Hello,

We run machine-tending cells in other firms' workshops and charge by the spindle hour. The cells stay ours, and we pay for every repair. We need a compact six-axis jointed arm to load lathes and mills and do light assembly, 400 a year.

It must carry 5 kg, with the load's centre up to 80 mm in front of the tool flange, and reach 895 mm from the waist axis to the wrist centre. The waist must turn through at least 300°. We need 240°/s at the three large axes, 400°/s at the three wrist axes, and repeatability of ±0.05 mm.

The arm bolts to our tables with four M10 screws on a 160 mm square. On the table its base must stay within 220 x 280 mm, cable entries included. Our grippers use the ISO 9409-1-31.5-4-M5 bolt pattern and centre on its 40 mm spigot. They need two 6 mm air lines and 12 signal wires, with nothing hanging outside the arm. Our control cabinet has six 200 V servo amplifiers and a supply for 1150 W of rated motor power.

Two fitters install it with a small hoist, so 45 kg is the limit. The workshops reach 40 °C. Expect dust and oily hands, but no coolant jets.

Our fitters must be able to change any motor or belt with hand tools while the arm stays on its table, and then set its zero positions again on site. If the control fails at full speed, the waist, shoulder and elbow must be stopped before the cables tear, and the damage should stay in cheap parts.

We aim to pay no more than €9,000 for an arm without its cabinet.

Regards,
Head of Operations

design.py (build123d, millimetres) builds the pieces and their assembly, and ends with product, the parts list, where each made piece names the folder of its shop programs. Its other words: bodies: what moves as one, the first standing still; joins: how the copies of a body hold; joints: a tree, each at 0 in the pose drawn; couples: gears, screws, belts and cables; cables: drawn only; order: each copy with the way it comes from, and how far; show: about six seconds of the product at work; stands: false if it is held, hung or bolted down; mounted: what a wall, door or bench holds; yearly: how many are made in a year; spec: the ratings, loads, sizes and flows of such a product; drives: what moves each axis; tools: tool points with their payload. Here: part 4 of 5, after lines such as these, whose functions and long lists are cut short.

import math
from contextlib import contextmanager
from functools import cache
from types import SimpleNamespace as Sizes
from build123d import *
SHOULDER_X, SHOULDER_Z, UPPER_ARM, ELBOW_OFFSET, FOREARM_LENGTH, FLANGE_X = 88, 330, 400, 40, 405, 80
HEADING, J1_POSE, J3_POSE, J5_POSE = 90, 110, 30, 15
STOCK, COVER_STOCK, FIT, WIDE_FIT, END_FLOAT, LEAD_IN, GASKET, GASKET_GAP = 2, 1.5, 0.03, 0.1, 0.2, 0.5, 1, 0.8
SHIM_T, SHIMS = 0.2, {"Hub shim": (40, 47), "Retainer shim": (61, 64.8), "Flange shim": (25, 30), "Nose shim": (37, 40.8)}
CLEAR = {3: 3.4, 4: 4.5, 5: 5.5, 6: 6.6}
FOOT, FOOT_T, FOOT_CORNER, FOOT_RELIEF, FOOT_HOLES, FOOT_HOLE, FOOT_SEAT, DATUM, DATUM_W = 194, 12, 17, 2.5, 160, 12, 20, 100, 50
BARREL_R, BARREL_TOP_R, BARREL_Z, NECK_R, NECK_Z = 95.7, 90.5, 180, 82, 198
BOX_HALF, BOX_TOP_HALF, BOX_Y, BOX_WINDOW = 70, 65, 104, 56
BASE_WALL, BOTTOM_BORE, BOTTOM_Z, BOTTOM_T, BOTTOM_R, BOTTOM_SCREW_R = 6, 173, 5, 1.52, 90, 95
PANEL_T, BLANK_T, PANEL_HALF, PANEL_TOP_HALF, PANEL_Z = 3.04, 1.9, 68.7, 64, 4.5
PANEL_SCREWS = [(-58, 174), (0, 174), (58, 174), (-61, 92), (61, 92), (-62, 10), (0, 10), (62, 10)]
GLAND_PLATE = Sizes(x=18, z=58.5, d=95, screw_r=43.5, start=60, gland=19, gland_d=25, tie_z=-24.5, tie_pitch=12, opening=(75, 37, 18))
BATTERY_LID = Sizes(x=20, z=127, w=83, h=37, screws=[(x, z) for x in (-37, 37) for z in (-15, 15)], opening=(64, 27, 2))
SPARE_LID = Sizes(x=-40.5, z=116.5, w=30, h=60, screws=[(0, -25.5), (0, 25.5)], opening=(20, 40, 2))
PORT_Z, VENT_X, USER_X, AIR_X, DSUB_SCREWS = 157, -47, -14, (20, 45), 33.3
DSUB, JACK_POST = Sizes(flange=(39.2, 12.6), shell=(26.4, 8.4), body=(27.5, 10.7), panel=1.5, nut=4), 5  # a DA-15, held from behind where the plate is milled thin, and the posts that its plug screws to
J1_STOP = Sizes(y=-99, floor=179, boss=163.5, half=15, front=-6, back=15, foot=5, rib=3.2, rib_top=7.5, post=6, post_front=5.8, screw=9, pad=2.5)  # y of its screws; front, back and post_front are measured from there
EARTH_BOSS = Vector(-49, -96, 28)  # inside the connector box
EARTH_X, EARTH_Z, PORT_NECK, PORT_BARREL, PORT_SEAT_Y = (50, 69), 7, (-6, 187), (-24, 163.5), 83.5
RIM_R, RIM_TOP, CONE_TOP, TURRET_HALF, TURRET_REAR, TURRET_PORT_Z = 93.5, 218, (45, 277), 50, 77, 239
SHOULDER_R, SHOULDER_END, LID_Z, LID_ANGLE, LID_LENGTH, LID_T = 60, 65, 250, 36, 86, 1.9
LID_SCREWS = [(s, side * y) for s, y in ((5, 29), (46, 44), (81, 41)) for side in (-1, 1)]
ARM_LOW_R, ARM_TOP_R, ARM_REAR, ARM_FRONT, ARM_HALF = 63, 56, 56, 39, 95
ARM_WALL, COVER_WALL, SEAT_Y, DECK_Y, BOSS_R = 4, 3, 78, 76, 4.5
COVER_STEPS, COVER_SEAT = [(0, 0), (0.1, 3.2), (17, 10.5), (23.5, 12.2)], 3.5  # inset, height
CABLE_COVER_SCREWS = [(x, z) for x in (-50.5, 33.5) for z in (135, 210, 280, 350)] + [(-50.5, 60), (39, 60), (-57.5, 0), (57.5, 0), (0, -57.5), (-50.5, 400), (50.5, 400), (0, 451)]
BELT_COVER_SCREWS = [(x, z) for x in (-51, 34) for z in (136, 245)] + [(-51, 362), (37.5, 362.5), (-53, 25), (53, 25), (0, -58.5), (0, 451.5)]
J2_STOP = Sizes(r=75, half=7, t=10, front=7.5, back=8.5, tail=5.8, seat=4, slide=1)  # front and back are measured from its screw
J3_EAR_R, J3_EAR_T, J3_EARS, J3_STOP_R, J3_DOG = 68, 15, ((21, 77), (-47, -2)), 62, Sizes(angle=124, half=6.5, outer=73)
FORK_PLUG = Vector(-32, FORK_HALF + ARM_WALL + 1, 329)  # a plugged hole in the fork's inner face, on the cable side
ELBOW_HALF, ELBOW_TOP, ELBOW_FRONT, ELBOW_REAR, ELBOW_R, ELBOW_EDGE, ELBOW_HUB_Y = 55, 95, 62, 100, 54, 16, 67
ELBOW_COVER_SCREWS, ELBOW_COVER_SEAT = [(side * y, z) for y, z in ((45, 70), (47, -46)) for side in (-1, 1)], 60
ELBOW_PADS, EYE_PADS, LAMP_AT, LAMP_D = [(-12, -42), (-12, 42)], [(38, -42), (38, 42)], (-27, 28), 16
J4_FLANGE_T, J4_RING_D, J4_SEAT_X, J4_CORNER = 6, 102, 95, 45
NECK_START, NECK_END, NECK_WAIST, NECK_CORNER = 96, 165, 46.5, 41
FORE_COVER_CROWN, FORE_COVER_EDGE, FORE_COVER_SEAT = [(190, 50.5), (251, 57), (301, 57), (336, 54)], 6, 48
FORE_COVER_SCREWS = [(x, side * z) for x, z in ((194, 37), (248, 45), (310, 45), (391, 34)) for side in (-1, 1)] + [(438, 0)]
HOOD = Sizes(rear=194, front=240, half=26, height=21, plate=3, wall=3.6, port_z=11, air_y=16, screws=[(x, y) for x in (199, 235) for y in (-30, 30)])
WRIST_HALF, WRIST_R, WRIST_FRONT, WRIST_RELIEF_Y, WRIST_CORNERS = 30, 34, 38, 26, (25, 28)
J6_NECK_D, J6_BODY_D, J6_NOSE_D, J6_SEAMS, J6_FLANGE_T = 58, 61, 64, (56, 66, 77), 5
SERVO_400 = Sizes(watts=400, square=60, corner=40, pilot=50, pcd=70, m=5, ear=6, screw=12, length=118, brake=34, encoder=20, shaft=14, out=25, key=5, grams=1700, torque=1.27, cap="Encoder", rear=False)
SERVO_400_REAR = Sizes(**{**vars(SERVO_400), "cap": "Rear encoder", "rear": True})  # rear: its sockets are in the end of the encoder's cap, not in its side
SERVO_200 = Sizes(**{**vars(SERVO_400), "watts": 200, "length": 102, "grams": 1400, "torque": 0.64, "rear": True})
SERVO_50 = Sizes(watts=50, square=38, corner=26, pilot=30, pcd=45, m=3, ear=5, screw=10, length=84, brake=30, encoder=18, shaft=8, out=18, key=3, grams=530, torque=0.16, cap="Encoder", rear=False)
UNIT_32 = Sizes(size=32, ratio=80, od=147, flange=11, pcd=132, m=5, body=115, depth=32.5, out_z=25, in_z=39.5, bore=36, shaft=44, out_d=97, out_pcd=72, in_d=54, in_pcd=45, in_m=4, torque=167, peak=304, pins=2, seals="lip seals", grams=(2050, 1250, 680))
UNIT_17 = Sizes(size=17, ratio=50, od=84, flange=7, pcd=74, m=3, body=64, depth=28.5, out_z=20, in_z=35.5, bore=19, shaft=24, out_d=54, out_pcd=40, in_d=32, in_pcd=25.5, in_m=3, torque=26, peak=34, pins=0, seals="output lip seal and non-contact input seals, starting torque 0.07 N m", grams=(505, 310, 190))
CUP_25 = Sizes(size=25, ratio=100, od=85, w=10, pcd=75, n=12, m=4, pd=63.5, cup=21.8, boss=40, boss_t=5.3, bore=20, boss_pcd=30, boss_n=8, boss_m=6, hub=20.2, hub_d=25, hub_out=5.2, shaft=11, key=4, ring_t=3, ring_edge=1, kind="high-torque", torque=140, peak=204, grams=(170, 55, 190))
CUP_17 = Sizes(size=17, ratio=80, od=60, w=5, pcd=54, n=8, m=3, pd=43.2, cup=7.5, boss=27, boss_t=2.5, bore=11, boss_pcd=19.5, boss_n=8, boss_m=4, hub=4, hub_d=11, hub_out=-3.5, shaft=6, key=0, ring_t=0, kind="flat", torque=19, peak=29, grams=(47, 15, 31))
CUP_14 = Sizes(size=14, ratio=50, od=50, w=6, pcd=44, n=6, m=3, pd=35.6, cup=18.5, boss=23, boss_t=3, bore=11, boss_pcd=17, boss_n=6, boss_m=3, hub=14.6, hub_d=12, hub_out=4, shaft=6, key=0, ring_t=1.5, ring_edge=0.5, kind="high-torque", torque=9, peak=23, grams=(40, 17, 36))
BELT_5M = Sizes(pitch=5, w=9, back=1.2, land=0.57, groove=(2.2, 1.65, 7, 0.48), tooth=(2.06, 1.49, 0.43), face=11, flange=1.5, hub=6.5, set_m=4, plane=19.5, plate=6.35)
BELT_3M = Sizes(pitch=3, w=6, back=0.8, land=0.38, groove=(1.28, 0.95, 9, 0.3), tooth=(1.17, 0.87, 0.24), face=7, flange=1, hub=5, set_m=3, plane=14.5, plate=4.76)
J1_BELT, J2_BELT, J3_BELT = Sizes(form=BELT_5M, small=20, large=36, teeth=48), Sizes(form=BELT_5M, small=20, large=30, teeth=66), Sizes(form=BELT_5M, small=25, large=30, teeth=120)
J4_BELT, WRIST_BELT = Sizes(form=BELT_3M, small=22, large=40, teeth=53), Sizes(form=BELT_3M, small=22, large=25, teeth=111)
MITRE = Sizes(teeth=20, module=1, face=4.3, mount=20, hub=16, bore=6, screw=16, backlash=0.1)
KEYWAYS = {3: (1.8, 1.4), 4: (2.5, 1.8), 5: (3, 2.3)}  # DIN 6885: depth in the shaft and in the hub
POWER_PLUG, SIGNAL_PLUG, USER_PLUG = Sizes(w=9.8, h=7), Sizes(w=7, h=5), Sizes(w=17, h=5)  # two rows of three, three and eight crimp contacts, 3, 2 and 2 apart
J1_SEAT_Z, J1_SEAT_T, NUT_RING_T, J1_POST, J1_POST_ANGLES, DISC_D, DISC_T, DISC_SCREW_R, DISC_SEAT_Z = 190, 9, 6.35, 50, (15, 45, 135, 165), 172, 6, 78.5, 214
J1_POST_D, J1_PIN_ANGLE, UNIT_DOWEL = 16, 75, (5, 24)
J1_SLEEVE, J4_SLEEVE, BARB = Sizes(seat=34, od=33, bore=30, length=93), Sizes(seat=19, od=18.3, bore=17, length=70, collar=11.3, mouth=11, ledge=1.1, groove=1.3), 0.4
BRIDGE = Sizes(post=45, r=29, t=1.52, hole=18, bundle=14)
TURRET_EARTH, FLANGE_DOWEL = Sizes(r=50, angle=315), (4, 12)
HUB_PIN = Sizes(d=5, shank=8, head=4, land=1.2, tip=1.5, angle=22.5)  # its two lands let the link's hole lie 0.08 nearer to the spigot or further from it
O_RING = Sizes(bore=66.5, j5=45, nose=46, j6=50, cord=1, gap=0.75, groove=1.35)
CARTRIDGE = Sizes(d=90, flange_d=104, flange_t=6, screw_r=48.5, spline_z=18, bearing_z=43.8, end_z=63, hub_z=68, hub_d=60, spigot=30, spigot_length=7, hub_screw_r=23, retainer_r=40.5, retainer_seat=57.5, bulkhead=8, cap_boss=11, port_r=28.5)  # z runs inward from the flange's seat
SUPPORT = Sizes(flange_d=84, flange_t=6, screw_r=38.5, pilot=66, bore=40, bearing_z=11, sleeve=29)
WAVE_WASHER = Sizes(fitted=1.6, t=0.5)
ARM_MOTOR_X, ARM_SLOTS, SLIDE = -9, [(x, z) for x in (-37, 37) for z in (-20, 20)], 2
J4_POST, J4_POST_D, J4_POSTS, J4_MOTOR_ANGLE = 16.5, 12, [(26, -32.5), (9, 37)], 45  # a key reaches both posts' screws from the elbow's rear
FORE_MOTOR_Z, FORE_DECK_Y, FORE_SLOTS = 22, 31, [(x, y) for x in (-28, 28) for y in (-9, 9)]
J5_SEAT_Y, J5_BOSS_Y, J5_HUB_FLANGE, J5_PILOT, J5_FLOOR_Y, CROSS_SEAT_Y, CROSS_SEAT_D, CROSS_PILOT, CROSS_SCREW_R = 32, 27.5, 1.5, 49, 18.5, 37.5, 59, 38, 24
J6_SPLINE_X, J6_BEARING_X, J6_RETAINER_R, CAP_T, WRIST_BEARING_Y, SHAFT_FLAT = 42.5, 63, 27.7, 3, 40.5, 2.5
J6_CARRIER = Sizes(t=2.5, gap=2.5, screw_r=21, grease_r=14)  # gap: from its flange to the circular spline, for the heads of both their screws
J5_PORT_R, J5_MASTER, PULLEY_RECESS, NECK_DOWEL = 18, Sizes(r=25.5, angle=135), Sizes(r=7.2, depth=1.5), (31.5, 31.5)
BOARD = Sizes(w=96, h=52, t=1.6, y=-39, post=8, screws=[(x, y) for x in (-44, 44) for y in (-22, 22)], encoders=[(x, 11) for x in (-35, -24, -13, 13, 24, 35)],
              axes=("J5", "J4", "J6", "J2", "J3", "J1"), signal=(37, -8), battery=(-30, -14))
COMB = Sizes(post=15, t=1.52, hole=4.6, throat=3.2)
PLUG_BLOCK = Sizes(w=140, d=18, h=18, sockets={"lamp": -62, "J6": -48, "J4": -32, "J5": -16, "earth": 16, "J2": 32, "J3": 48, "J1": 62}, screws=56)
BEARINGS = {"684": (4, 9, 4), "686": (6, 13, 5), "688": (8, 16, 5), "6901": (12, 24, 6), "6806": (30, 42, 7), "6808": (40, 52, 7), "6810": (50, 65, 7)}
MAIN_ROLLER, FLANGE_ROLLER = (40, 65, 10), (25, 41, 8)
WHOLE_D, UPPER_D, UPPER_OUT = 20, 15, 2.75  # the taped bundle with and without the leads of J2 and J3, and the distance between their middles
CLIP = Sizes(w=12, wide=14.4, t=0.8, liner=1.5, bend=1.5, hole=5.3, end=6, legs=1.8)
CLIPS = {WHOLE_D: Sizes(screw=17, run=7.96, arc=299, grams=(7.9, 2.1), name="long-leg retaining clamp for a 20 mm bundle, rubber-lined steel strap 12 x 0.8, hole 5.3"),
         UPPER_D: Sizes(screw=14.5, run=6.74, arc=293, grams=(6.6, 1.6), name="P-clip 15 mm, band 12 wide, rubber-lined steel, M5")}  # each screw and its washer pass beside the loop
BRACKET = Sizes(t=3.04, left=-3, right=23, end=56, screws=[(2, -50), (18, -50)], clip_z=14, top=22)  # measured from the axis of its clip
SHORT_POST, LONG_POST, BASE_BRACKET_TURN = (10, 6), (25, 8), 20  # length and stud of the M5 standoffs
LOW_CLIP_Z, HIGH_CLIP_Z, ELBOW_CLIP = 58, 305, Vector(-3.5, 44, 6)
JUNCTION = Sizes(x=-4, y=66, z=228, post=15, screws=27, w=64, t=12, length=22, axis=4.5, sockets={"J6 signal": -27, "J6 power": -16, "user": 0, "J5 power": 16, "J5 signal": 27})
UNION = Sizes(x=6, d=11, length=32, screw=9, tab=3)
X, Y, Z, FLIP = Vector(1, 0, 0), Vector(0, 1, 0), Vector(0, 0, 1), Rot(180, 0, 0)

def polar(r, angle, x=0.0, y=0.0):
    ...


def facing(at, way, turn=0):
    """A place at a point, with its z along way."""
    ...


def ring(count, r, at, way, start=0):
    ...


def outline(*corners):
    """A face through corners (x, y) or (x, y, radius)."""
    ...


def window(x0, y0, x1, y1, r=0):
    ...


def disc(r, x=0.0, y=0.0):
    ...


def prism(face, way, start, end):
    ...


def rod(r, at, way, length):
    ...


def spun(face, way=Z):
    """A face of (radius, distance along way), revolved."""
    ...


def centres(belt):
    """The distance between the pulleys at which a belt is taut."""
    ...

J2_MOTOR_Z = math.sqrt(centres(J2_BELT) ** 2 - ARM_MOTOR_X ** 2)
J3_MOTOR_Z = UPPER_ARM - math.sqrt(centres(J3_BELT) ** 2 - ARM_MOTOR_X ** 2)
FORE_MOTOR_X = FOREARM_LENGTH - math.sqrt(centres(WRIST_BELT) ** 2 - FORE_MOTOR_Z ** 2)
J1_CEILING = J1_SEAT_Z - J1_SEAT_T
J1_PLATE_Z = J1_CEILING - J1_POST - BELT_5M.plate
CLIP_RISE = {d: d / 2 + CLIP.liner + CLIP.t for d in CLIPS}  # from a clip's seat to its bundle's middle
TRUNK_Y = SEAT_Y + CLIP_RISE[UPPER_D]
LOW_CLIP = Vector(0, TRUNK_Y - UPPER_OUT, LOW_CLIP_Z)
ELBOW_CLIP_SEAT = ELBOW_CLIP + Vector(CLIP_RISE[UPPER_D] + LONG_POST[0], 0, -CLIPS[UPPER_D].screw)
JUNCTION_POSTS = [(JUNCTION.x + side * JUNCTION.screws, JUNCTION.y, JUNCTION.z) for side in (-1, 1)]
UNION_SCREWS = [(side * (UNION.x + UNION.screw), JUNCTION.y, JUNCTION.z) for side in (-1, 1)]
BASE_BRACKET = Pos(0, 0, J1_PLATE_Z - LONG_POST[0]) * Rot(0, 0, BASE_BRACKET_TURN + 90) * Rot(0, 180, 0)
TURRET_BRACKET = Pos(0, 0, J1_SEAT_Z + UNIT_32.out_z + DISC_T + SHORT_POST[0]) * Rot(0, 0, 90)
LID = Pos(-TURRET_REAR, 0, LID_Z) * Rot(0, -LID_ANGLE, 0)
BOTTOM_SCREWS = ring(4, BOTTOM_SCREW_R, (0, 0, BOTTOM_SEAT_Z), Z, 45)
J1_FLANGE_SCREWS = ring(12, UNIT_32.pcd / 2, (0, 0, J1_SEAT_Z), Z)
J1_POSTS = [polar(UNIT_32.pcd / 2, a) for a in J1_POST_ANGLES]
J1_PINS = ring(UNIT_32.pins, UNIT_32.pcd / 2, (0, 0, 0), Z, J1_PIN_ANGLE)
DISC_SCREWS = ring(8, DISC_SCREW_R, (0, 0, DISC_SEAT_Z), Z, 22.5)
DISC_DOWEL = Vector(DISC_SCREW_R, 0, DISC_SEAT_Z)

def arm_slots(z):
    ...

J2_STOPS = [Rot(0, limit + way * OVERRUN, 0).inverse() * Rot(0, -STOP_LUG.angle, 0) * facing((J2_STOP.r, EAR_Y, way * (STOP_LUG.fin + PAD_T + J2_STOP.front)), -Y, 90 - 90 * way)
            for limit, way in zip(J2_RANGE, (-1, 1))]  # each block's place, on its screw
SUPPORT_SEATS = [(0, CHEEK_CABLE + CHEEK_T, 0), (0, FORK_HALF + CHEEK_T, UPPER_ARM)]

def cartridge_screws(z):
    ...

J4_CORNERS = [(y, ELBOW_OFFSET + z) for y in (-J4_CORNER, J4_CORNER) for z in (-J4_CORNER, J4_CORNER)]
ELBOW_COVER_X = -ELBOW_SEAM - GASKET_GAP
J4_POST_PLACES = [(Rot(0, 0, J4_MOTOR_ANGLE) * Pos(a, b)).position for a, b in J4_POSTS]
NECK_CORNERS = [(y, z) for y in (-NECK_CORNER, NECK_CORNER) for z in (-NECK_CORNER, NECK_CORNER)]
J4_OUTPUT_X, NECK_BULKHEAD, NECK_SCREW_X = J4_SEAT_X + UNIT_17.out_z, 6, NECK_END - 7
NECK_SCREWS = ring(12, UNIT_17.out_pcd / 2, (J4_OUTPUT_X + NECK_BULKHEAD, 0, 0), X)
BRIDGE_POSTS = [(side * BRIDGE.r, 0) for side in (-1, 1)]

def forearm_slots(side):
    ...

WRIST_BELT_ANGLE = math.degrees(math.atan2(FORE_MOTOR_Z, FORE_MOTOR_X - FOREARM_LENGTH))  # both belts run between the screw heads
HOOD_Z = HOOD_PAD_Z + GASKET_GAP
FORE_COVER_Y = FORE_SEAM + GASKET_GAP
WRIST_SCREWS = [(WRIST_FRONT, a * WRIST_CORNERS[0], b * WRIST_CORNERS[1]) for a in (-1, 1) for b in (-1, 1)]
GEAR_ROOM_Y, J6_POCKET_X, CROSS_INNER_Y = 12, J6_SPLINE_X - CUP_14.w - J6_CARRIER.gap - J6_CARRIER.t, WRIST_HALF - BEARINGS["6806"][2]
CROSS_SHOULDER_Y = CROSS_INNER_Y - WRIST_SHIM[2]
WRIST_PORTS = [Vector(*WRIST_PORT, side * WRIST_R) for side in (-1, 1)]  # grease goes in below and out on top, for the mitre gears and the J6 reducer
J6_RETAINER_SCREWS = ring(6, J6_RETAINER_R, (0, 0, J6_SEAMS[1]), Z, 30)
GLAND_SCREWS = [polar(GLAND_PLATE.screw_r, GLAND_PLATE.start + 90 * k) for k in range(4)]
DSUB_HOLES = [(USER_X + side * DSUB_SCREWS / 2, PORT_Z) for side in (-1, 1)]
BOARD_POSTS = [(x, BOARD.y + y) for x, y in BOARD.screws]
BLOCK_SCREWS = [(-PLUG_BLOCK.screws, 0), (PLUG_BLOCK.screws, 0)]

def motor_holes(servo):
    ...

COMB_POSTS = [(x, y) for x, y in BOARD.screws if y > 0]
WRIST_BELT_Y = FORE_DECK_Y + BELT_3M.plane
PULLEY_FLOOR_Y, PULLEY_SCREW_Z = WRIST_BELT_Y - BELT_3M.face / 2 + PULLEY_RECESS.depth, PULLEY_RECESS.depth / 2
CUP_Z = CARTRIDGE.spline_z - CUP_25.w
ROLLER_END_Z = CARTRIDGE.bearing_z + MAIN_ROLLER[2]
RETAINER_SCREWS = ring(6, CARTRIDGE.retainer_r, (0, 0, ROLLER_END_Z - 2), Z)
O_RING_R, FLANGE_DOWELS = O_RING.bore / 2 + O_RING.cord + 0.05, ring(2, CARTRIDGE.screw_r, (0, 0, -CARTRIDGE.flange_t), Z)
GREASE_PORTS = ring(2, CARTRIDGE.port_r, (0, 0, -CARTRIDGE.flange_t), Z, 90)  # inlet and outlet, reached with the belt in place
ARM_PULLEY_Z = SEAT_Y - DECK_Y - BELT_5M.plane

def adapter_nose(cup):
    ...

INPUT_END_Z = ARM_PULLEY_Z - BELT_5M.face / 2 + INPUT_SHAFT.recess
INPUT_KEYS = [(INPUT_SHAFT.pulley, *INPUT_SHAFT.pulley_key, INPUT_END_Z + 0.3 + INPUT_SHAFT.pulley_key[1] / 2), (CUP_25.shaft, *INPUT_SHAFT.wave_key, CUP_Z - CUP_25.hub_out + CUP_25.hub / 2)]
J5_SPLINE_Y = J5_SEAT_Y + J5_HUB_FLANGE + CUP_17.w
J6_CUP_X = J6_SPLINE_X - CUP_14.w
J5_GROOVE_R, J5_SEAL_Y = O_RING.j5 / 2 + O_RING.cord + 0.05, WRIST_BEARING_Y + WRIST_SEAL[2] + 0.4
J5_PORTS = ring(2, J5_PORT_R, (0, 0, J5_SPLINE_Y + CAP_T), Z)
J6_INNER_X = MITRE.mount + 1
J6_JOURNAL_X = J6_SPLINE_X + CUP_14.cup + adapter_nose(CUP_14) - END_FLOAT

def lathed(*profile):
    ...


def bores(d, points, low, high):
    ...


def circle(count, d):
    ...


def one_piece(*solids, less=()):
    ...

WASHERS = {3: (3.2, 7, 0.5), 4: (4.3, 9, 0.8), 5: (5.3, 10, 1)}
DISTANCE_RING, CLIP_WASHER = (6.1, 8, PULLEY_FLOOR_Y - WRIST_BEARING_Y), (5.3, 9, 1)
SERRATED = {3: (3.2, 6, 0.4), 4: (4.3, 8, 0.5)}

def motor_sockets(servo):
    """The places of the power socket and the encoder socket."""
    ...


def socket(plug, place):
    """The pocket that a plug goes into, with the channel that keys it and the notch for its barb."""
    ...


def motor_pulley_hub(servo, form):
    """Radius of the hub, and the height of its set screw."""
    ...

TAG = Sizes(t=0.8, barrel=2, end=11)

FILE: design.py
def make_air_union():
    """Its tab lies on z = 0, with the screw at the origin; the tubes run along y."""
    u, r, end = UNION, UNION.d / 2, UNION.length / 2
    body = spun(outline((3.05, -end), (r - 1, -end), (r - 1, 3 - end), (r, 3 - end), (r, end - 3), (r - 1, end - 3), (r - 1, end), (3.05, end), (3.05, 2), (2, 2), (2, -2), (3.05, -2)), Y)
    return one_piece(body.moved(Pos(u.screw, 0, r + 0.5)), prism(window(-3.5, -4, u.screw + 2, 4, 2), Z, 0, u.tab), less=bores(3.2, [(0, 0)], 0, u.tab))


CELL_R, CELL_L = 7.25, 50.5


def make_cell():
    return one_piece(lathed((0, 0), (CELL_R, 0), (CELL_R, CELL_L - 1.2), (2.2, CELL_L - 1.2), (2.2, CELL_L), (0, CELL_L)))


def make_cell_clip():
    """Its adhesive foot lies on z = 0; the cell lies along x."""
    jaws = (disc(CELL_R + 1.2, 0, CELL_R + 2) + window(-8, 0, 8, 1.5) - disc(CELL_R - 0.02, 0, CELL_R + 2) - window(-6.2, CELL_R + 2, 6.2, 20)).face()
    return one_piece(prism(jaws, X, -12, 12))


CELL_SOCKET = Sizes(half=9, t=2.6, h=8, pitch=8, y=-9.5, cell_y=4.2)


def make_cell_socket():
    """Two sockets side by side, so that the new cell is plugged in before the old one comes out. Its adhesive foot lies on z = 0."""
    s = CELL_SOCKET
    return one_piece(prism(window(-s.half, -s.t, s.half, s.t, 0.5), Z, 0, s.h), less=[prism(window(x - 2.9, -1.7, x + 2.9, 1.7), Z, s.h - 5, s.h) for x in (-s.pitch / 2, s.pitch / 2)])


PLUGS = {"Power plug": POWER_PLUG, "Signal plug": SIGNAL_PLUG, "User plug": USER_PLUG}
BLOCK_SOCKETS = {lead: ("Signal plug" if lead == "lamp" else "Power plug", Pos(x, 0, PLUG_BLOCK.h) * Rot(0, 0, 90)) for lead, x in PLUG_BLOCK.sockets.items()}
JUNCTION_SOCKETS = {lead: (lead.split()[-1].capitalize() + " plug", Pos(x, JUNCTION.axis, JUNCTION.length / 2) * Rot(0, 0, -90)) for lead, x in JUNCTION.sockets.items()}


def make_plug_block():
    b = PLUG_BLOCK
    return one_piece(prism(window(-b.w / 2, -b.d / 2, b.w / 2, b.d / 2, 3), Z, 0, b.h), rod(7, (0, 0, b.h), Z, 3), less=[*[socket(PLUGS[name], place) for name, place in BLOCK_SOCKETS.values()], *bores(3, BLOCK_SCREWS, 0, 6)])


def make_junction_block():
    """Its back lies on y = 0. The lower harness ends in it from below, and the forearm's harness is plugged in from above."""
    j = JUNCTION
    body = prism(window(-j.w / 2, -j.length / 2, j.w / 2, j.length / 2, 1), Y, 0, j.t)
    return one_piece(body, less=[*[socket(PLUGS[name], place) for name, place in JUNCTION_SOCKETS.values()], *[rod(CLEAR[3] / 2, (side * j.screws, 0, 0), Y, j.t) for side in (-1, 1)]])


# Putting it together: each call places copies and gives the step of the order that brings them.
# Each belt is tensioned by pulling its motor along the slots with a force gauge, before the plate's screws are tightened.
# Cap screws are class 12.9 and button screws 10.9; all screws go in with threadlocker, a weak one on covers and lids.

TURRET = Rot(0, 0, HEADING + J1_POSE)
ARM = TURRET * Pos(SHOULDER_X, 0, SHOULDER_Z)
ELBOW = ARM * Pos(0, 0, UPPER_ARM) * Rot(0, J3_POSE, 0)
FORE = ELBOW * Pos(0, 0, ELBOW_OFFSET)
FORK = FORE * Pos(FOREARM_LENGTH, 0, 0)
WRIST = FORK * Rot(0, J5_POSE, 0)
NOSE = WRIST * facing((0, 0, 0), X)
TURRET_TAG = TURRET * Rot(0, 0, TURRET_EARTH.angle) * Pos(TURRET_EARTH.r, 0, J1_SEAT_Z + UNIT_32.out_z + DISC_T) * Rot(0, 0, 180)
BASE_TAG = facing(EARTH_BOSS, -Y, 90)
PLACES, BODIES, JOINS, BELTS, MOTORS, CAPS, SOCKETS, GEARING = {}, {"base": []}, [], {}, {}, {}, {}, {}


def spot(frame, *point):
    return (frame * Pos(*point)).position


def aim(frame, way=Z):
    return spot(frame, way) - frame.position


def numbers(vector):
    return [round(v, 5) for v in vector]


def last(name):
    return f"{name}-{len(PLACES[name])}" if name in PLACES else name


def fit(name, body, *places, travel=40, side=1, way=None, join=None):
    """The copies come from their own z, times side, or from way. join: (copy, kind), or (piece, kind) for that piece's latest copy."""
    known = PLACES.setdefault(name, [])
    names = [f"{name}-{len(known) + k + 1}" for k in range(len(places))]
    known.extend(places)
    BODIES.setdefault(body, []).extend(names)
    JOINS.extend([copy, last(join[0]), join[1]] for copy in names if join)
    return {"put": names, "from": numbers(way or aim(places[0]) * side), "travel": travel}


def together(*steps):
    return {**steps[0], "put": [copy for step in steps for copy in step["put"]]}


def aside(name, steps, way, travel):
    return [{"group": name, "steps": steps}, {"put": ["@" + name], "from": numbers(way), "travel": travel}]


def screws(m, length, body, frame, points, way=Z, kind="Screw", travel=None):
    return fit(f"{kind} M{m}x{length}", body, *[frame * facing(p, way) for p in points], travel=travel or length + 12)


def washered(m, length, body, frame, points, way=Z, travel=None):
    return [fit(f"Washer M{m}", body, *[frame * facing(p, way) for p in points], travel=travel or 20), screws(m, length, body, frame, [Vector(p) + way * WASHERS[m][2] for p in points], way, travel=travel)]


def bonded(m, length, body, frame, points, kind="Screw", travel=None):
    """The screws of a painted panel. Serrated washers under the first two bite through the paint, and earth it."""
    return [fit(f"Serrated washer M{m}", body, *[frame * Pos(p) for p in points[:2]], travel=travel or 20),
            screws(m, length, body, frame, [Vector(p) + Z * SERRATED[m][2] * (k < 2) for k, p in enumerate(points)], kind=kind, travel=travel)]


def earthed(body, place, length):
    return [fit("Earth tag", body, place, travel=20), screws(4, length, body, place, [(0, 0, TAG.t)], kind="Button screw")]


def raised(points, z):
    return [(*tuple(p)[:2], z) for p in points]


def bearing(name, outer, inner, place, side, travel=40):
    """outer, inner: the bodies of its rings."""
    return together(fit(name + " outer ring", outer, place, side=side, travel=travel), fit(name + " inner ring", inner, place))


def gasketed(name, body, place):
    return fit(name, body, place * Pos(0, 0, -(GASKET + GASKET_GAP) / 2))


def motor(joint, body, servo, belt, face, at, turn, plate, pulley, plate_turn=0):
    """A motor on its plate, with its pulley. face: the plane of its flange, on the driven axis. Gives the steps, and the driven pulley's bearing in that plane."""
    form, size, toward, seat = belt.form, f"{servo.watts} W", math.degrees(math.atan2(at[1], at[0])), face * Pos(*at)
    case, shaft = seat * Rot(0, 0, turn), seat * Rot(0, 0, toward + belt.teeth % 2 * 180 / belt.small)
    wheel, grub = shaft * Pos(0, 0, form.plane), form.set_m + 1
    steps = [together(*[fit(f"{part} {size}", body, case) for part in ("Stator", "Brake", servo.cap)], fit(f"Rotor {size}", joint + " motor", shaft)),
             fit(plate, body, seat * Rot(0, 0, plate_turn)),
             screws(servo.m, servo.screw, body, case, raised(motor_holes(servo), -servo.ear), -Z, travel=servo.length + 10),
             fit(pulley, joint + " motor", wheel),
             screws(form.set_m, grub, joint + " motor", wheel, [(0, servo.shaft / 2 + grub, motor_pulley_hub(servo, form)[1])], Y, "Set screw", 50)]
    MOTORS[joint], CAPS[joint], SOCKETS[joint] = [last(f"Stator {size}"), last(f"Rotor {size}")], last(f"{servo.cap} {size}"), [case * place for place in motor_sockets(servo)]
    BELTS[joint] = Sizes(body=body, place=face * Pos(0, 0, form.plane) * Rot(0, 0, toward), small=last(pulley), axis=seat)
    return steps, face * Rot(0, 0, toward + 180)


def plugs(joint, body, travel=16):
    return [fit(name, body, place, travel=travel, join=(CAPS[joint], "snap")) for name, place in zip(("Power plug", "Signal plug"), SOCKETS[joint])]


def plugged(body, block, frame, sockets):
    return [together(*[fit(name, body, frame * place, travel=16, join=(block, "snap")) for name, place in sockets.values()])]


def clipped(d, body, place, length, travel):
    """A clip round the z of a place, with its screw."""
    seat = place * Pos(0, -CLIP_RISE[d], 0) * Rot(-90, 0, 0)
    leg = seat * Pos(CLIPS[d].screw, 0, CLIP.legs)
    return [together(*[fit(f"Clip {part} {d}", body, seat, travel=travel) for part in ("band", "liner")]),
            fit("Clip washer", body, leg, travel=travel), screws(5, length, body, leg, [(0, 0, CLIP_WASHER[2])], travel=travel)]


def bracketed(body, place, post, length, travel):
    """The harness is clipped to the bracket, which is then screwed to its posts."""
    bench = [fit("Harness bracket", body, place), *clipped(WHOLE_D, body, place * Pos(0, 0, BRACKET.clip_z), 12, 25),
             fit("Nut M5", body, place * facing((CLIPS[WHOLE_D].screw, -CLIP_RISE[WHOLE_D] - BRACKET.t, BRACKET.clip_z), -Y), travel=15)]
    return [fit(post, body, *[place * Pos(x, y, -length) for x, y in BRACKET.screws], travel=travel + length), *aside(body + " clip", bench, aim(place), travel),
            screws(5, 10, body, place, raised(BRACKET.screws, BRACKET.t), travel=travel)]


def belted(joint, name, large, side=1):
    drive = BELTS[joint]
    step = fit(name, drive.body, drive.place, side=side, travel=30)
    drive.belt, drive.large = step["put"][0], large
    return step


def hollow_unit(joint, housing, output, fixed, moving, wave):
    step = together(fit(f"{joint} unit housing", housing, fixed), fit(f"{joint} unit output", output, moving), fit(f"{joint} unit input", joint + " input", wave))
    GEARING[joint] = [last(f"{joint} unit input"), last(f"{joint} unit output")]
    return step


def unit_pulley(joint, unit, form, wave):
    place = wave * Pos(0, 0, -unit.in_z - 1 - form.face / 2)
    return [fit(f"{joint} pulley", joint + " input", place, side=-1), screws(unit.in_m, 4 * unit.in_m, joint + " input", place, raised(circle(6, unit.in_pcd), -form.face / 2), -Z, travel=45)]


def cup_output(joint, name, cup, body, frame, journal, wave, length):
    """Adapter, inner bearing, cup, clamp ring and screws; frame has the circular spline's open face on z = 0. The flat cup needs no ring."""
    boss = frame * Pos(0, 0, cup.w + cup.cup)
    clamp = boss * Pos(0, 0, -cup.boss_t) * FLIP
    steps = [fit(f"{name} adapter", body, boss, side=-1, travel=60),
             bearing(f"Bearing {journal}", body, joint + " input", wave * Pos(0, 0, cup.w + cup.cup + adapter_nose(cup)), -1, 60),
             fit(f"Flexspline {cup.size}", body, frame, side=-1, travel=60),
             *([fit(f"{name} clamp ring", body, clamp, travel=60)] if cup.ring_t else []),
             screws(cup.boss_m, length, body, clamp, raised(circle(cup.boss_n, cup.boss_pcd), cup.ring_t), travel=70)]
    GEARING[joint] = [None, last(f"Flexspline {cup.size}")]
    return steps


def wave_generator(joint, cup, place, shaft):
    """The large one is keyed and has a set screw; the small ones are driven by a flat, and set with retaining compound."""
    steps = [fit(f"Wave generator {cup.size}", joint + " input", place, join=not cup.key and (shaft, "glue"))]
    GEARING[joint][0] = steps[0]["put"][0]
    return steps + ([screws(4, 5, joint + " input", place, [(0, cup.shaft / 2 + 5, -cup.hub_out / 2)], Y, "Set screw", 45)] if cup.key else [])


def waist():
    """J1: the unit, disc and turret go on the base as one."""
    u, seat, top = UNIT_32, Pos(0, 0, J1_SEAT_Z), J1_SEAT_Z + UNIT_32.out_z + DISC_T
    drive, driven = motor("J1", "base", SERVO_400, J1_BELT, Pos(0, 0, J1_PLATE_Z), (0, centres(J1_BELT)), 180, "J1 motor plate", "J1 motor pulley")
    wave = driven * Pos(0, 0, J1_SEAT_Z - J1_PLATE_Z)
    first = fit("Base", "base", Location())
    bench = [hollow_unit("J1", "base", "turret", seat, TURRET * seat, wave), *unit_pulley("J1", u, BELT_5M, wave),
             fit("J1 nut ring", "base", seat * Pos(0, 0, u.flange)),
             fit("Unit dowel", "base", *[seat * Pos(p.X, p.Y, u.flange + NUT_RING_T - UNIT_DOWEL[1]) for p in J1_PINS], join=("J1 nut ring", "press")),
             fit("J1 disc", "turret", TURRET),
             fit("Flange dowel", "turret", TURRET * Pos(DISC_DOWEL - Z * DISC_T), travel=20, join=("J1 disc", "press")),
             screws(5, 16, "turret", TURRET, raised(circle(12, u.out_pcd), top)),
             fit("J1 sleeve", "turret", TURRET * Pos(0, 0, top), travel=110, join=("J1 disc", "snap")),
             *earthed("turret", TURRET_TAG, 6),
             *bracketed("turret", TURRET * TURRET_BRACKET, "Short post", SHORT_POST[0], 25),
             fit("Turret", "turret", TURRET, travel=50),
             screws(5, 16, "turret", TURRET, raised(DISC_SCREWS, DISC_SEAT_Z - DISC_T), -Z, travel=100),
             screws(8, 10, "turret", TURRET, [(-TURRET_REAR, 0, TURRET_PORT_Z)], -X, "Set screw", 40)]
    s, stop = J1_STOP, Pos(0, J1_STOP.y, J1_STOP.floor)
    buffer = [fit("J1 stop block", "base", stop), *[fit("J1 stop pad", "base", stop * facing((side * (s.post + s.pad / 2) - s.pad / 2, 0, 0), X), side=side, travel=20, join=("J1 stop block", "glue")) for side in (-1, 1)]]
    return [first, *aside("turret", bench, Z, 90),
            screws(5, 25, "base", Location(), raised(J1_FLANGE_SCREWS, J1_CEILING), -Z, travel=210),
            fit("J1 post", "base", *[Pos(x, y, J1_CEILING) * FLIP for x, y in J1_POSTS], travel=200),
            *aside("J1 motor", [*drive, belted("J1", "J1 belt", "J1 pulley-1"), *plugs("J1", "base")], -Z, 170),
            *washered(5, 65, "base", Location(), raised(J1_POSTS, J1_PLATE_Z), -Z, 200),
            *bracketed("base", BASE_BRACKET, "Long post", LONG_POST[0], 110),
            *aside("J1 stop", buffer, -Y, 40),
            screws(6, 16, "base", stop, [(side * s.screw, 0, s.foot) for side in (-1, 1)], kind="Button screw")]


def cartridge(joint, link, output, z, driven):
    """J2 or J3: output is the link's frame on the axis, z the axis's height in the upper arm."""
    c, k, arm, wave = CARTRIDGE, CUP_25, "upper arm", joint + " input"
    case, hub = ARM * facing((0, -SEAT_Y, z), Y), output * facing((0, -SEAT_Y, 0), Y)
    shaft, inward = driven * FLIP * Pos(0, 0, DECK_Y - SEAT_Y), aim(ARM, Y)
    keys = [shaft * facing((d / 2 - KEYWAYS[key][0], 0, at), X, 90) for d, key, _, at in INPUT_KEYS]
    bench = [fit("Cartridge housing", arm, case),
             fit("Flange dowel", arm, *[case * Pos(p) for p in FLANGE_DOWELS], side=-1, travel=20, join=("Cartridge housing", "press")),
             bearing("Main roller bearing", arm, link, case * Pos(0, 0, c.bearing_z), 1),
             fit("O-ring", arm, case * Pos(0, 0, ROLLER_END_Z - 2 + O_RING.gap / 2)),
             *aside(joint + " retainer", [fit("Cartridge retainer", arm, case), fit("Retainer shim", arm, case * Pos(0, 0, ROLLER_END_Z), side=-1)], inward, 40),
             screws(3, 12, arm, case, raised(RETAINER_SCREWS, c.retainer_seat)),
             fit("Output seal", arm, case * Pos(0, 0, c.end_z - 0.3) * FLIP, side=-1, join=("Cartridge retainer", "press")),
             fit("Hub shim", link, hub * Pos(0, 0, ROLLER_END_Z)),
             fit("Output hub", link, hub),
             fit("Hub pin", link, hub * Rot(0, 0, HUB_PIN.angle) * Pos(c.hub_screw_r, 0, c.hub_z), travel=20, join=("Output hub", "press")),
             *cup_output(joint, "Main", k, link, hub * Pos(0, 0, CUP_Z), "688", shaft * Pos(0, 0, CUP_Z), 20),
             fit("O-ring", arm, case * Pos(0, 0, c.spline_z + O_RING.gap / 2), side=-1),
             fit("Circular spline 25", arm, case * Pos(0, 0, CUP_Z), side=-1),
             *aside(joint + " shaft", [fit("Input shaft", wave, shaft), fit("Key 4x16", wave, keys[1], travel=12), *wave_generator(joint, k, shaft * Pos(0, 0, CUP_Z), "Input shaft")], -inward, 60),
             *aside(joint + " cap", [fit("Cartridge cap", arm, case),
                                     bearing("Bearing 6901", arm, wave, case * Pos(0, 0, -BEARINGS["6901"][2]), 1),
                                     fit("Input seal", arm, case * Pos(0, 0, -c.cap_boss), side=-1, join=("Cartridge cap", "press")),
                                     fit("O-ring", arm, case * Pos(0, 0, CUP_Z - O_RING.gap / 2))], -inward, 45),
             screws(k.m, 35, arm, case, raised(circle(k.n, k.pcd), -c.flange_t), -Z, travel=60),
             screws(5, 5, arm, case, GREASE_PORTS, -Z, "Set screw", 30),
             fit("Key 3x8", wave, keys[0], travel=55),
             fit("Arm pulley", wave, shaft * Pos(0, 0, ARM_PULLEY_Z), side=-1),
             fit("End washer", wave, shaft * Pos(0, 0, INPUT_END_Z) * FLIP),
             screws(4, 8, wave, shaft, [(0, 0, INPUT_END_Z - 1)], -Z, "Button screw")]
    s, width = SUPPORT, BEARINGS["6810"][2]
    support = ARM * facing(SUPPORT_SEATS[z > 0], Y)
    return [*aside(joint + " cartridge", bench, -inward, 110),
            screws(4, 14, arm, ARM, [p - Y * c.flange_t for p in cartridge_screws(z)], -Y, travel=35),
            *washered(5, 18, link, hub, raised(circle(8, 2 * c.hub_screw_r), c.hub_z + c.bulkhead), travel=125),
            fit("Wave washer 6810", link, support * Pos(0, 0, -s.bearing_z - width - WAVE_WASHER.fitted), travel=65),
            bearing("Bearing 6810", link, arm, support * Pos(0, 0, -s.bearing_z - width), 1, 65),
            fit("Support hub", arm, support, travel=65),
            screws(4, 12, arm, support, raised(circle(6, 2 * s.screw_r), s.flange_t), travel=50),
            fit("Support sleeve", arm, support * Pos(0, 0, s.flange_t), travel=65, join=("Support hub", "snap"))]


def upper_arm():
    """J2 and J3, with both motors across the middle of the arm."""
    arm, out = "upper arm", aim(ARM, -Y)
    motors = [motor(joint, arm, servo, belt, ARM * facing((0, -DECK_Y, z), -Y), (ARM_MOTOR_X, at - z), 90, "Arm motor plate", joint + " motor pulley")
              for joint, servo, belt, z, at in (("J2", SERVO_400_REAR, J2_BELT, 0, J2_MOTOR_Z), ("J3", SERVO_200, J3_BELT, UPPER_ARM, J3_MOTOR_Z))]
    s = J2_STOP
    bench = [fit("Upper arm", arm, ARM)]
    for k, stop in enumerate(ARM * place for place in J2_STOPS):
        wedge = [fit("J2 stop block", arm, stop), fit("Stop pad", arm, stop * facing((0, -s.front, s.t / 2), -Y), travel=20, join=("J2 stop block", "glue"))]
        bench += [*aside(f"J2 stop {k + 1}", wedge, aim(stop), 30), screws(6, 16, arm, stop, [(0, 0, s.seat)])]
    steps = [fit("Dust seal", "turret", ARM * facing((0, -SHOULDER_END + 0.5, 0), Y), side=-1, join=("Turret", "press")), *aside("upper arm", bench, Z, 150), *cartridge("J2", "turret", ARM, 0, motors[0][1])]
    elbow = [fit("Elbow", "elbow", ELBOW), fit("Dust seal", "elbow", ELBOW * facing((0, -ELBOW_HUB_Y + 0.5, 0), Y), side=-1, join=("Elbow", "press")),
             *[fit("Stop pad", "elbow", ELBOW * Rot(0, -J3_DOG.angle, 0) * facing((J3_STOP_R - 0.5, s.t / 2 - ELBOW_HUB_Y, side * J3_DOG.half), Z * side), travel=20, join=("Elbow", "glue")) for side in (-1, 1)]]
    steps += [*aside("elbow", elbow, aim(ARM, Vector(-0.6, 0, 0.8)), 190), *cartridge("J3", "elbow", ELBOW, UPPER_ARM, motors[1][1])]
    for k, (joint, z) in enumerate((("J2", J2_MOTOR_Z), ("J3", J3_MOTOR_Z))):
        steps += [*aside(joint + " motor", motors[k][0], out, 160), belted(joint, joint + " belt", f"Arm pulley-{k + 1}"), *washered(4, 14, arm, ARM, [Vector(p) - Y * BELT_5M.plate for p in arm_slots(z)], -Y, 35),
                  *plugs(joint, arm, 80)]
    return steps

def roll():
    """J4: housing, unit, motor and belt are one module, which slides into the elbow."""
    u, seat, front = UNIT_17, FORE * facing((J4_SEAT_X, 0, 0), X), FORE * facing((ELBOW_FRONT, 0, 0), X)
    low, sleeve, bulkhead = -J4_POST - BELT_3M.plate, FORE * facing((J4_OUTPUT_X, 0, 0), X), FORE * facing((J4_OUTPUT_X + NECK_BULKHEAD, 0, 0), X)
    bridge = bulkhead * Pos(0, 0, BRIDGE.post)
    drive, driven = motor("J4", "elbow", SERVO_50, J4_BELT, front * Pos(0, 0, low), polar(centres(J4_BELT), J4_MOTOR_ANGLE), J4_MOTOR_ANGLE, "J4 motor plate", "Small motor pulley", J4_MOTOR_ANGLE)
    wave = driven * Pos(0, 0, J4_SEAT_X - ELBOW_FRONT - low)
    bench = [fit("J4 housing", "elbow", front), hollow_unit("J4", "elbow", "forearm", seat, seat, wave),
             screws(3, 16, "elbow", seat, raised(circle(12, u.pcd), u.flange), travel=35), *unit_pulley("J4", u, BELT_3M, wave),
             fit("J4 sleeve", "forearm", sleeve, travel=90, join=("J4 unit output", "glue")),
             fit("J4 mouth", "forearm", sleeve * Pos(0, 0, -J4_SLEEVE.length), side=-1, travel=20, join=("J4 sleeve", "snap")),
             fit("J4 post", "elbow", *[front * Pos(p) * FLIP for p in J4_POST_PLACES]),
             belted("J4", "J4 belt", "J4 pulley-1", -1), *aside("J4 motor", drive + plugs("J4", "elbow"), -aim(front), 45),
             *washered(4, 30, "elbow", front, raised(J4_POST_PLACES, low), -Z, 100)]
    return [*aside("J4 module", bench, aim(front), 130),
            screws(5, 16, "elbow", ELBOW, [(ELBOW_FRONT + J4_FLANGE_T, y, z) for y, z in J4_CORNERS], X, travel=70),
            fit("Forearm neck", "forearm", FORE, way=aim(front)),
            screws(3, 12, "forearm", FORE, NECK_SCREWS, X, travel=65),
            fit("Flange dowel", "forearm", FORE * facing((NECK_END - FLANGE_DOWEL[1] / 2, *NECK_DOWEL), X), travel=20, join=("Forearm neck", "press")),
            fit("Bridge post", "forearm", *[bulkhead * Pos(p) for p in BRIDGE_POSTS], travel=60),
            *aside("bridge", [fit("Harness bridge", "forearm", bridge), fit("Harness grommet", "forearm", bridge * Pos(0, 0, BRIDGE.t), way=aim(bridge, Y), travel=25, join=("Harness bridge", "press"))], aim(bridge), 20),
            screws(3, 5, "forearm", bridge, raised(BRIDGE_POSTS, BRIDGE.t), kind="Button screw")]


def grubbed(name, body, place, z, length, side=1):
    """A hub on a flat of its shaft, with its set screw."""
    return [fit(name, body, place, side=side), screws(3, length, body, place, [(SHAFT_FLAT + length, 0, z)], X, "Set screw", 30)]


def hand(shaft):
    """J6: the input shaft goes into the wrist on its carrier, and the housing with flange and cup set is pushed over its wave generator; shaft is the input's frame."""
    k, c, cup, (_, back, front) = CUP_14, J6_CARRIER, NOSE * Pos(0, 0, J6_CUP_X), J6_SEAMS
    carrier = [fit("J6 carrier", "wrist", NOSE), bearing("Bearing 686", "wrist", "J6 input", NOSE * Pos(0, 0, J6_INNER_X), 1), fit("J6 shaft", "J6 input", shaft)]
    housing = [fit("J6 housing", "wrist", NOSE),
               fit("Nose shim", "wrist", NOSE * Pos(0, 0, J6_BEARING_X - SHIM_T)),
               bearing("Flange roller bearing", "wrist", "flange", NOSE * Pos(0, 0, J6_BEARING_X), 1),
               fit("Nose O-ring", "wrist", NOSE * Pos(0, 0, back + O_RING.groove / 2)),
               fit("J6 retainer", "wrist", NOSE),
               screws(3, 12, "wrist", NOSE, raised(J6_RETAINER_SCREWS, back + 6)),
               fit("Flange seal", "wrist", NOSE * Pos(0, 0, front) * FLIP, side=-1, join=("J6 retainer", "press")),
               fit("Flange shim", "flange", NOSE * Pos(0, 0, J6_BEARING_X + FLANGE_ROLLER[2])),
               fit("Tool flange", "flange", NOSE),
               *cup_output("J6", "J6", k, "flange", cup, "684", cup, 12),
               fit("Circular spline 14", "wrist", cup, side=-1),
               screws(3, 14, "wrist", cup, raised(circle(k.n, k.pcd), 0), -Z, "Button screw", 30),
               fit("J6 O-ring", "wrist", NOSE * Pos(0, 0, WRIST_FRONT + O_RING.gap / 2), side=-1)]
    carrier += [*wave_generator("J6", k, shaft * Pos(0, 0, J6_CUP_X), "J6 shaft"), fit("Shaft shim", "J6 input", shaft * Pos(0, 0, J6_JOURNAL_X)),
                fit("Gear ring", "J6 input", shaft * Pos(0, 0, MITRE.mount), side=-1), *grubbed("Mitre gear", "J6 input", shaft, MITRE.screw, 5, -1)]
    return [*aside("J6 input", carrier, aim(NOSE), 45), screws(3, 8, "wrist", NOSE, ring(2, c.screw_r, (0, 0, J6_POCKET_X + c.t), Z, 90), kind="Button screw", travel=45),
            *aside("hand", housing, aim(NOSE), 45), screws(4, 12, "wrist", WRIST, [Vector(p) + X * J6_FLANGE_T for p in WRIST_SCREWS], X, travel=55)]


def forearm():
    """J5 and J6 are built into the forearm on the bench."""
    k, body, at = CUP_17, "forearm", (FORE_MOTOR_X - FOREARM_LENGTH, FORE_MOTOR_Z)
    left, right = FORK * facing((0, 0, 0), -Y), FORK * facing((0, 0, 0), Y)
    motors = [motor(joint, body, SERVO_50, WRIST_BELT, side * Pos(0, 0, FORE_DECK_Y), at, 0, "Wrist motor plate", "Small motor pulley") for joint, side in (("J5", left), ("J6", right))]
    pitch, cross = (driven * Pos(0, 0, -FORE_DECK_Y) * Rot(0, 0, 180) for _, driven in motors)
    mesh = J5_POSE - WRIST_BELT_ANGLE - 180 - 180 / MITRE.teeth  # a gap of the J6 gear faces a tooth of the cross shaft's
    wrist = [fit("Wrist housing", "wrist", WRIST), *hand(NOSE * Rot(0, 0, mesh)),
             bearing("Bearing 6808", "wrist", body, left * Pos(0, 0, WRIST_RELIEF_Y - BEARINGS["6808"][2]), 1),
             fit("Wrist shim", "wrist", right * Pos(0, 0, CROSS_SHOULDER_Y)),  # with it the two J5 bearings hold the wrist both ways along their axis
             screws(5, 6, "wrist", WRIST, WRIST_PORTS[:1], -Z), screws(5, 5, "wrist", WRIST, WRIST_PORTS[1:], Z, "Set screw"),
             bearing("Bearing 6806", "wrist", body, right * Pos(0, 0, CROSS_INNER_Y), 1)]
    case, cross_case, spline = left * Rot(0, 0, WRIST_BELT_ANGLE), right * Rot(0, 0, WRIST_BELT_ANGLE), Pos(0, 0, J5_SPLINE_Y) * FLIP
    steps = [fit("Forearm", body, FORE), *aside("wrist", wrist, aim(NOSE), 100), fit("J5 hub", body, case),
             *cup_output("J5", "J5", k, "wrist", WRIST * facing((0, 0, 0), -Y) * spline, "684", pitch * spline, 16),
             fit("J5 O-ring", body, case * Pos(0, 0, J5_SPLINE_Y - k.w - O_RING.gap / 2)),
             fit("Circular spline 17", body, case * spline, side=-1),
             *aside("J5 shaft", [fit("J5 shaft", "J5 input", pitch), *wave_generator("J5", k, pitch * spline, "J5 shaft")], aim(left), 40),
             *aside("J5 cap", [fit("J5 cap", body, case), bearing("Bearing 686", body, "J5 input", left * Pos(0, 0, WRIST_BEARING_Y - 5), -1),
                               fit("Wrist seal", body, left * Pos(0, 0, J5_SEAL_Y - 0.1) * FLIP, side=-1, join=("J5 cap", "press")),
                               fit("J5 O-ring", body, case * Pos(0, 0, J5_SPLINE_Y + O_RING.gap / 2), side=-1)], aim(left), 30),
             screws(3, 3, body, case, J5_PORTS, kind="Button screw"),
             screws(3, 14, body, case, raised(circle(k.n, k.pcd), J5_SPLINE_Y + CAP_T), kind="Button screw"),
             *grubbed("Wrist pulley", "J5 input", pitch * Pos(0, 0, WRIST_BELT_Y), PULLEY_SCREW_Z, 6)]
    hub = [fit("Cross hub", body, cross_case), bearing("Bearing 686", body, "J6 cross shaft", right * Pos(0, 0, CROSS_INNER_Y), -1),
           fit("Wrist seal", body, right * Pos(0, 0, WRIST_BEARING_Y - 5.5) * FLIP, side=-1, join=("Cross hub", "press")),
           bearing("Bearing 686", body, "J6 cross shaft", right * Pos(0, 0, WRIST_BEARING_Y - 5), 1), fit("Cross shaft", "J6 cross shaft", cross, side=-1),
           *grubbed("Mitre gear", "J6 cross shaft", cross, MITRE.screw, 5, -1), fit("Distance ring", "J6 cross shaft", cross * Pos(0, 0, WRIST_BEARING_Y)),
           *grubbed("Wrist pulley", "J6 cross shaft", cross * Pos(0, 0, WRIST_BELT_Y), PULLEY_SCREW_Z, 6)]
    steps += [*aside("cross shaft", hub, aim(right), 55), screws(3, 8, body, cross_case, raised(circle(4, 2 * CROSS_SCREW_R), WRIST_BEARING_Y), kind="Button screw")]
    for n, (joint, side) in enumerate((("J5", -1), ("J6", 1))):
        steps += [*aside(joint + " motor", motors[n][0], aim(FORE, Y * side), 115), belted(joint, "Wrist belt", f"Wrist pulley-{n + 1}"),
                  *washered(3, 12, body, FORE, [Vector(p) + Y * side * BELT_3M.plate for p in forearm_slots(side)], Y * side), *plugs(joint, body)]
    hood = FORE * Pos(0, 0, HOOD_Z)
    outlets = [fit("Outlet hood", body, hood), fit("User outlet", body, hood * facing((HOOD.front, 0, HOOD.port_z), X)), fit("Air outlet", body, *[hood * facing((HOOD.front, side * HOOD.air_y, HOOD.port_z), X) for side in (-1, 1)])]
    corners = [{"put": screws(5, 16, body, FORE, [(NECK_SCREW_X, y, z) for y, z in NECK_CORNERS if z * side > 0], -X)["put"], "path": [numbers(aim(FORE, X * -36)), numbers(aim(FORE, Z * 60 * side))]} for side in (-1, 1)]
    return [*aside("forearm", steps, aim(FORE, X), 30), *corners,
            gasketed("Hood gasket", body, hood), *aside("hood", outlets, aim(hood), 30), screws(3, 8, body, hood, raised(HOOD.screws, HOOD.plate), travel=35)]


PANEL = facing((0, -BOX_Y - GASKET_GAP, 0), -Y)
PANEL_FACE = PANEL * Pos(0, 0, PANEL_T)
GLANDS = [PANEL_FACE * Pos(GLAND_PLATE.x + side * GLAND_PLATE.gland, GLAND_PLATE.z, GASKET_GAP + BLANK_T) for side in (-1, 1)]
CELL, CELL_PLUGS = (PANEL_FACE * Pos(BATTERY_LID.x, BATTERY_LID.z, GASKET_GAP) * FLIP * Pos(0, y) for y in (CELL_SOCKET.cell_y, CELL_SOCKET.y))
BOARD_PLACE, BLOCK_PLACE = Pos(0, BOARD.y, BOTTOM_Z + BOARD.post), Pos(0, 0, BOTTOM_Z)


def base_fittings():
    body, under, origin, comb = "base", BOTTOM_Z - BOTTOM_T, Location(), BOARD_PLACE * Pos(0, 0, BOARD.t + COMB.post)
    floor = [fit("Bottom plate", body, Pos(0, 0, under)), fit("Board post", body, *[Pos(x, y, BOTTOM_Z) for x, y in BOARD_POSTS]), fit("Plug block", body, BLOCK_PLACE),
             screws(3, 5, body, origin, raised(BOARD_POSTS + BLOCK_SCREWS, under), -Z, "Button screw"),
             fit("Encoder board", body, BOARD_PLACE), screws(3, 5, body, BOARD_PLACE, raised([p for p in BOARD.screws if p not in COMB_POSTS], BOARD.t), kind="Button screw"),
             fit("Comb post", body, *[BOARD_PLACE * Pos(x, y, BOARD.t) for x, y in COMB_POSTS]), fit("Lead comb", body, comb), screws(3, 5, body, comb, raised(COMB_POSTS, COMB.t), kind="Button screw"),
             fit("Grommet", body, *[comb * Pos(x, y, COMB.t) for x, y in BOARD.encoders], way=-Y, travel=12, join=("Lead comb", "press")),
             *plugged(body, "Plug block", BLOCK_PLACE, BLOCK_SOCKETS)]
    panel = [fit("Connector plate", body, PANEL), fit("User socket", body, PANEL_FACE * Pos(USER_X, PORT_Z, -DSUB.panel), side=-1),
             fit("Jack post", body, *[PANEL_FACE * Pos(x, z) * Rot(0, 0, 30) for x, z in DSUB_HOLES], travel=20)]
    steps = [gasketed("Bottom gasket", body, BLOCK_PLACE * FLIP), *aside("floor", floor, -Z, 60), screws(3, 6, body, origin, raised(BOTTOM_SCREWS, under), -Z, "Button screw"), *earthed(body, BASE_TAG, 8),
             gasketed("Connector gasket", body, PANEL), *aside("panel", panel, -Y, 40), *bonded(4, 10, body, PANEL_FACE, raised(PANEL_SCREWS, 0)),
             fit("Air inlet", body, *[PANEL_FACE * Pos(x, PORT_Z) for x in AIR_X]), fit("Vent", body, PANEL_FACE * Pos(VENT_X, PORT_Z))]
    g, b, s = (PANEL_FACE * Pos(lid.x, lid.z, GASKET_GAP) for lid in (GLAND_PLATE, BATTERY_LID, SPARE_LID))
    glands = [fit("Gland plate", body, g), fit("Gland", body, *GLANDS), fit("Gland nut", body, *[place * Pos(0, 0, -BLANK_T) * FLIP for place in GLANDS])]
    battery = [fit("Battery lid", body, b), fit("Cell clip", body, CELL, join=("Battery lid", "glue")), fit("Cell socket", body, CELL_PLUGS, join=("Battery lid", "glue")),
               fit("Cell", body, CELL * facing((-CELL_L / 2, 0, CELL_R + 2), X), travel=70, join=("Cell clip", "clamp"))]
    return [*steps, gasketed("Gland gasket", body, g), *aside("glands", glands, -Y, 40), *bonded(3, 6, body, g, raised(GLAND_SCREWS, BLANK_T), travel=45),
            gasketed("Battery gasket", body, b), *aside("battery", battery, -Y, 40), screws(3, 6, body, b, raised(BATTERY_LID.screws, BLANK_T), travel=45),
            gasketed("Spare gasket", body, s), fit("Spare lid", body, s), screws(3, 6, body, s, raised(SPARE_LID.screws, BLANK_T), travel=45),
            screws(5, 5, body, origin, [(PORT_BARREL[0], PORT_SEAT_Y, PORT_BARREL[1])], Y, travel=30), screws(4, 4, body, origin, [(PORT_NECK[0], NECK_R - 0.5, PORT_NECK[1])], Y, "Button screw", 30),
            screws(4, 6, body, origin, [(x, FOOT / 2 - 0.5, EARTH_Z) for x in EARTH_X], Y, "Button screw")]


JUNCTION_PLACE = ARM * Pos(JUNCTION.x, JUNCTION.y + JUNCTION.post, JUNCTION.z)


def harness_holders():
    arm, j, post, half_turn = "upper arm", JUNCTION, ELBOW * facing(ELBOW_CLIP_SEAT, -X), Rot(0, 180, 0)
    return [*clipped(WHOLE_D, arm, ARM * Pos(LOW_CLIP) * half_turn, 10, 40), *clipped(UPPER_D, arm, ARM * Pos(0, TRUNK_Y, HIGH_CLIP_Z) * half_turn, 10, 40),
            fit("Air union", arm, *[ARM * facing(p, Y, 180 * (p[0] > 0)) for p in UNION_SCREWS]), screws(3, 8, arm, ARM, [Vector(p) + Y * UNION.tab for p in UNION_SCREWS], Y, travel=40),
            fit("Junction post", arm, *[ARM * facing(p, Y) for p in JUNCTION_POSTS]), fit("Junction block", arm, JUNCTION_PLACE, way=aim(ARM, Y)),
            screws(3, 16, arm, JUNCTION_PLACE, [(side * j.screws, j.t, 0) for side in (-1, 1)], Y), *plugged(arm, "Junction block", JUNCTION_PLACE, JUNCTION_SOCKETS),
            fit("Long post", "elbow", post, travel=110), *clipped(UPPER_D, "elbow", ELBOW * Location(Plane(ELBOW_CLIP, -Z, Y)), 10, 80)]


def covers():
    arm, rim, lid = "upper arm", ARM_HALF + GASKET_GAP, TURRET * LID * Pos(0, 0, GASKET_GAP)
    steps = [screws(4, 5, arm, ARM, [FORK_PLUG], Y, "Set screw", 35),
             gasketed("Turret gasket", "turret", lid), fit("Turret lid", "turret", lid), *bonded(4, 8, "turret", lid, raised(LID_SCREWS, LID_T), "Button screw")]
    for name, side, points in (("Belt", -1, BELT_COVER_SCREWS), ("Cable", 1, CABLE_COVER_SCREWS)):
        place = ARM * facing((0, side * rim, 0), Y * side, 90 + 90 * side)
        steps += [gasketed(name + " gasket", arm, place), fit(name + " cover", arm, place), screws(4, 12, arm, ARM, [(x, side * (rim + COVER_SEAT), z) for x, z in points], Y * side, travel=30)]
    back = aim(ELBOW, -X)
    steps += [fit("Lamp", "elbow", ELBOW * Pos(*LAMP_AT, ELBOW_TOP - 0.5)),
              fit("Elbow gasket", "elbow", ELBOW * facing((ELBOW_COVER_X - (GASKET - GASKET_GAP) / 2, 0, 0), X), way=back, travel=60), fit("Elbow cover", "elbow", ELBOW, way=back),
              screws(4, 12, "elbow", ELBOW, [(-ELBOW_COVER_SEAT, y, z) for y, z in ELBOW_COVER_SCREWS], -X, travel=60)]
    for side in (-1, 1):
        place = FORE * facing((0, side * FORE_COVER_Y, 0), Y * side)
        steps += [gasketed("Forearm gasket", "forearm", place), fit("Forearm cover", "forearm", place), screws(3, 10, "forearm", place, raised(FORE_COVER_SCREWS, FORE_COVER_SEAT - FORE_COVER_Y), travel=30)]
    return steps


ORDER = [*waist(), *upper_arm(), *roll(), *forearm(), *base_fittings(), *harness_holders(), *covers()]


# Harness. A way is a list of corners (body, point, bend radius); the leads run side by side, each in its lane of the trunk

def corner(body, frame, point, radius=0):
    return body, spot(frame, point), radius


# The trunk is the middle of the upper bundle. It is set off the J1 axis, so that the whole bundle is centred there
J1_LANE, BASE_CLIP_Z = spot(TURRET, 2.05, 1.85, 0), BASE_BRACKET.position.Z - BRACKET.clip_z
TRUNK = [corner("base", Pos(J1_LANE), (0, 0, BASE_CLIP_Z)), corner("turret", Pos(J1_LANE), (0, 0, 267), 28), corner("turret", ARM, (0, 22, 0), 30),
         corner("upper arm", ARM, (0, TRUNK_Y, 0), 30), corner("upper arm", ARM, (0, TRUNK_Y, 335), 80), corner("upper arm", ARM, (0, 95.3, 365), 80),
         corner("upper arm", ARM, (0, 95.3, UPPER_ARM + 7), 25), corner("elbow", ELBOW, ELBOW_CLIP - Y * 19, 25), corner("elbow", FORE, (16, 0, 0), 25), corner("forearm", FORE, (J4_OUTPUT_X + NECK_BULKHEAD + BRIDGE.post, 0, 0))]
LEGS, UP = [(b[1] - a[1]).normalized() for a, b in zip(TRUNK, TRUNK[1:])], 3  # the leg that runs up the arm
EARTH_D = 2.8  # 1.5 mm2
# Each lead's diameter, its lane, and the heights at which it leaves its upright in the base and joins the trunk
LEADS = {"J2 power": (6, (4.5, -7.4), (50, 63)), "J2 signal": (3, (-7.4, -5.4), (53, 44)), "J3 power": (6, (-3.7, -8), (58, 61)), "J3 signal": (3, (-7.9, -2.5), (56, 72)),
         "J4 power": (3, (-2.9, 4.6), (46, 72)), "J4 signal": (3, (2.4, 4.8), (71, 69)), "J5 power": (3, (1.3, 2.2), (67, 73)), "J5 signal": (3, (4.6, 2.9), (80, 65)),
         "J6 power": (3, (-1.6, 2.1), (50, 72)), "J6 signal": (3, (-4.9, 2.4), (70, 68)), "lamp": (2.5, (-0.3, 5.4), (89, 64)), "earth": (EARTH_D, (7.9, -3.5), (48, 57)),
         "user": (4, (0.2, -5), (62, 67)), "air 1": (6, (-3.5, -1.8), (73, 53)), "air 2": (6, (3.7, -1.5), (64, 52))}


def carried(offset, before, after):
    return offset - (before + after) * (offset.dot(after) / (1 + before.dot(after)))


def lane(across, out):
    """The trunk, shifted; across and out are x and y where it runs up the arm."""
    offset = aim(ARM, Vector(across, out))
    for k in range(UP, 0, -1):
        offset = carried(offset, LEGS[k], LEGS[k - 1])
    way = []
    for (body, point, radius), before, after in zip(TRUNK, LEGS[:1] + LEGS, LEGS + LEGS[-1:]):
        inward = (after - before * before.dot(after)).normalized() if radius else Z
        way.append((body, point + offset - before * (offset.dot(after) / (1 + before.dot(after))), radius and radius - offset.dot(inward)))
        offset = carried(offset, before, after)
    return way


def cable(d, finish, way):
    """Corners without a radius bend at a little over three diameters."""
    through = [(way[0][0], way[0][1], (way[1][1] - way[0][1]).normalized())]
    for (_, a, _), (body, p, radius), (_, b, _) in zip(way, way[1:], way[2:]):
        before, after, r = (p - a).normalized(), (b - p).normalized(), radius or 3.4 * d
        half = math.radians(before.get_angle(after)) / 2
        through += [(body, p - before * r * math.tan(half), before)] if half > 0.02 else []
        through += [(body, p + (after - before).normalized() * (r / math.cos(half) - r), (before + after).normalized())] if half > 0.3 else []
        through += [(body, p + after * r * math.tan(half), after)] if half > 0.02 else [(body, p, after)]
    through.append((way[-1][0], way[-1][1], (way[-1][1] - way[-2][1]).normalized()))
    return {"d": d, "finish": finish, "through": [[body, numbers(p), numbers(t)] for body, p, t in through]}
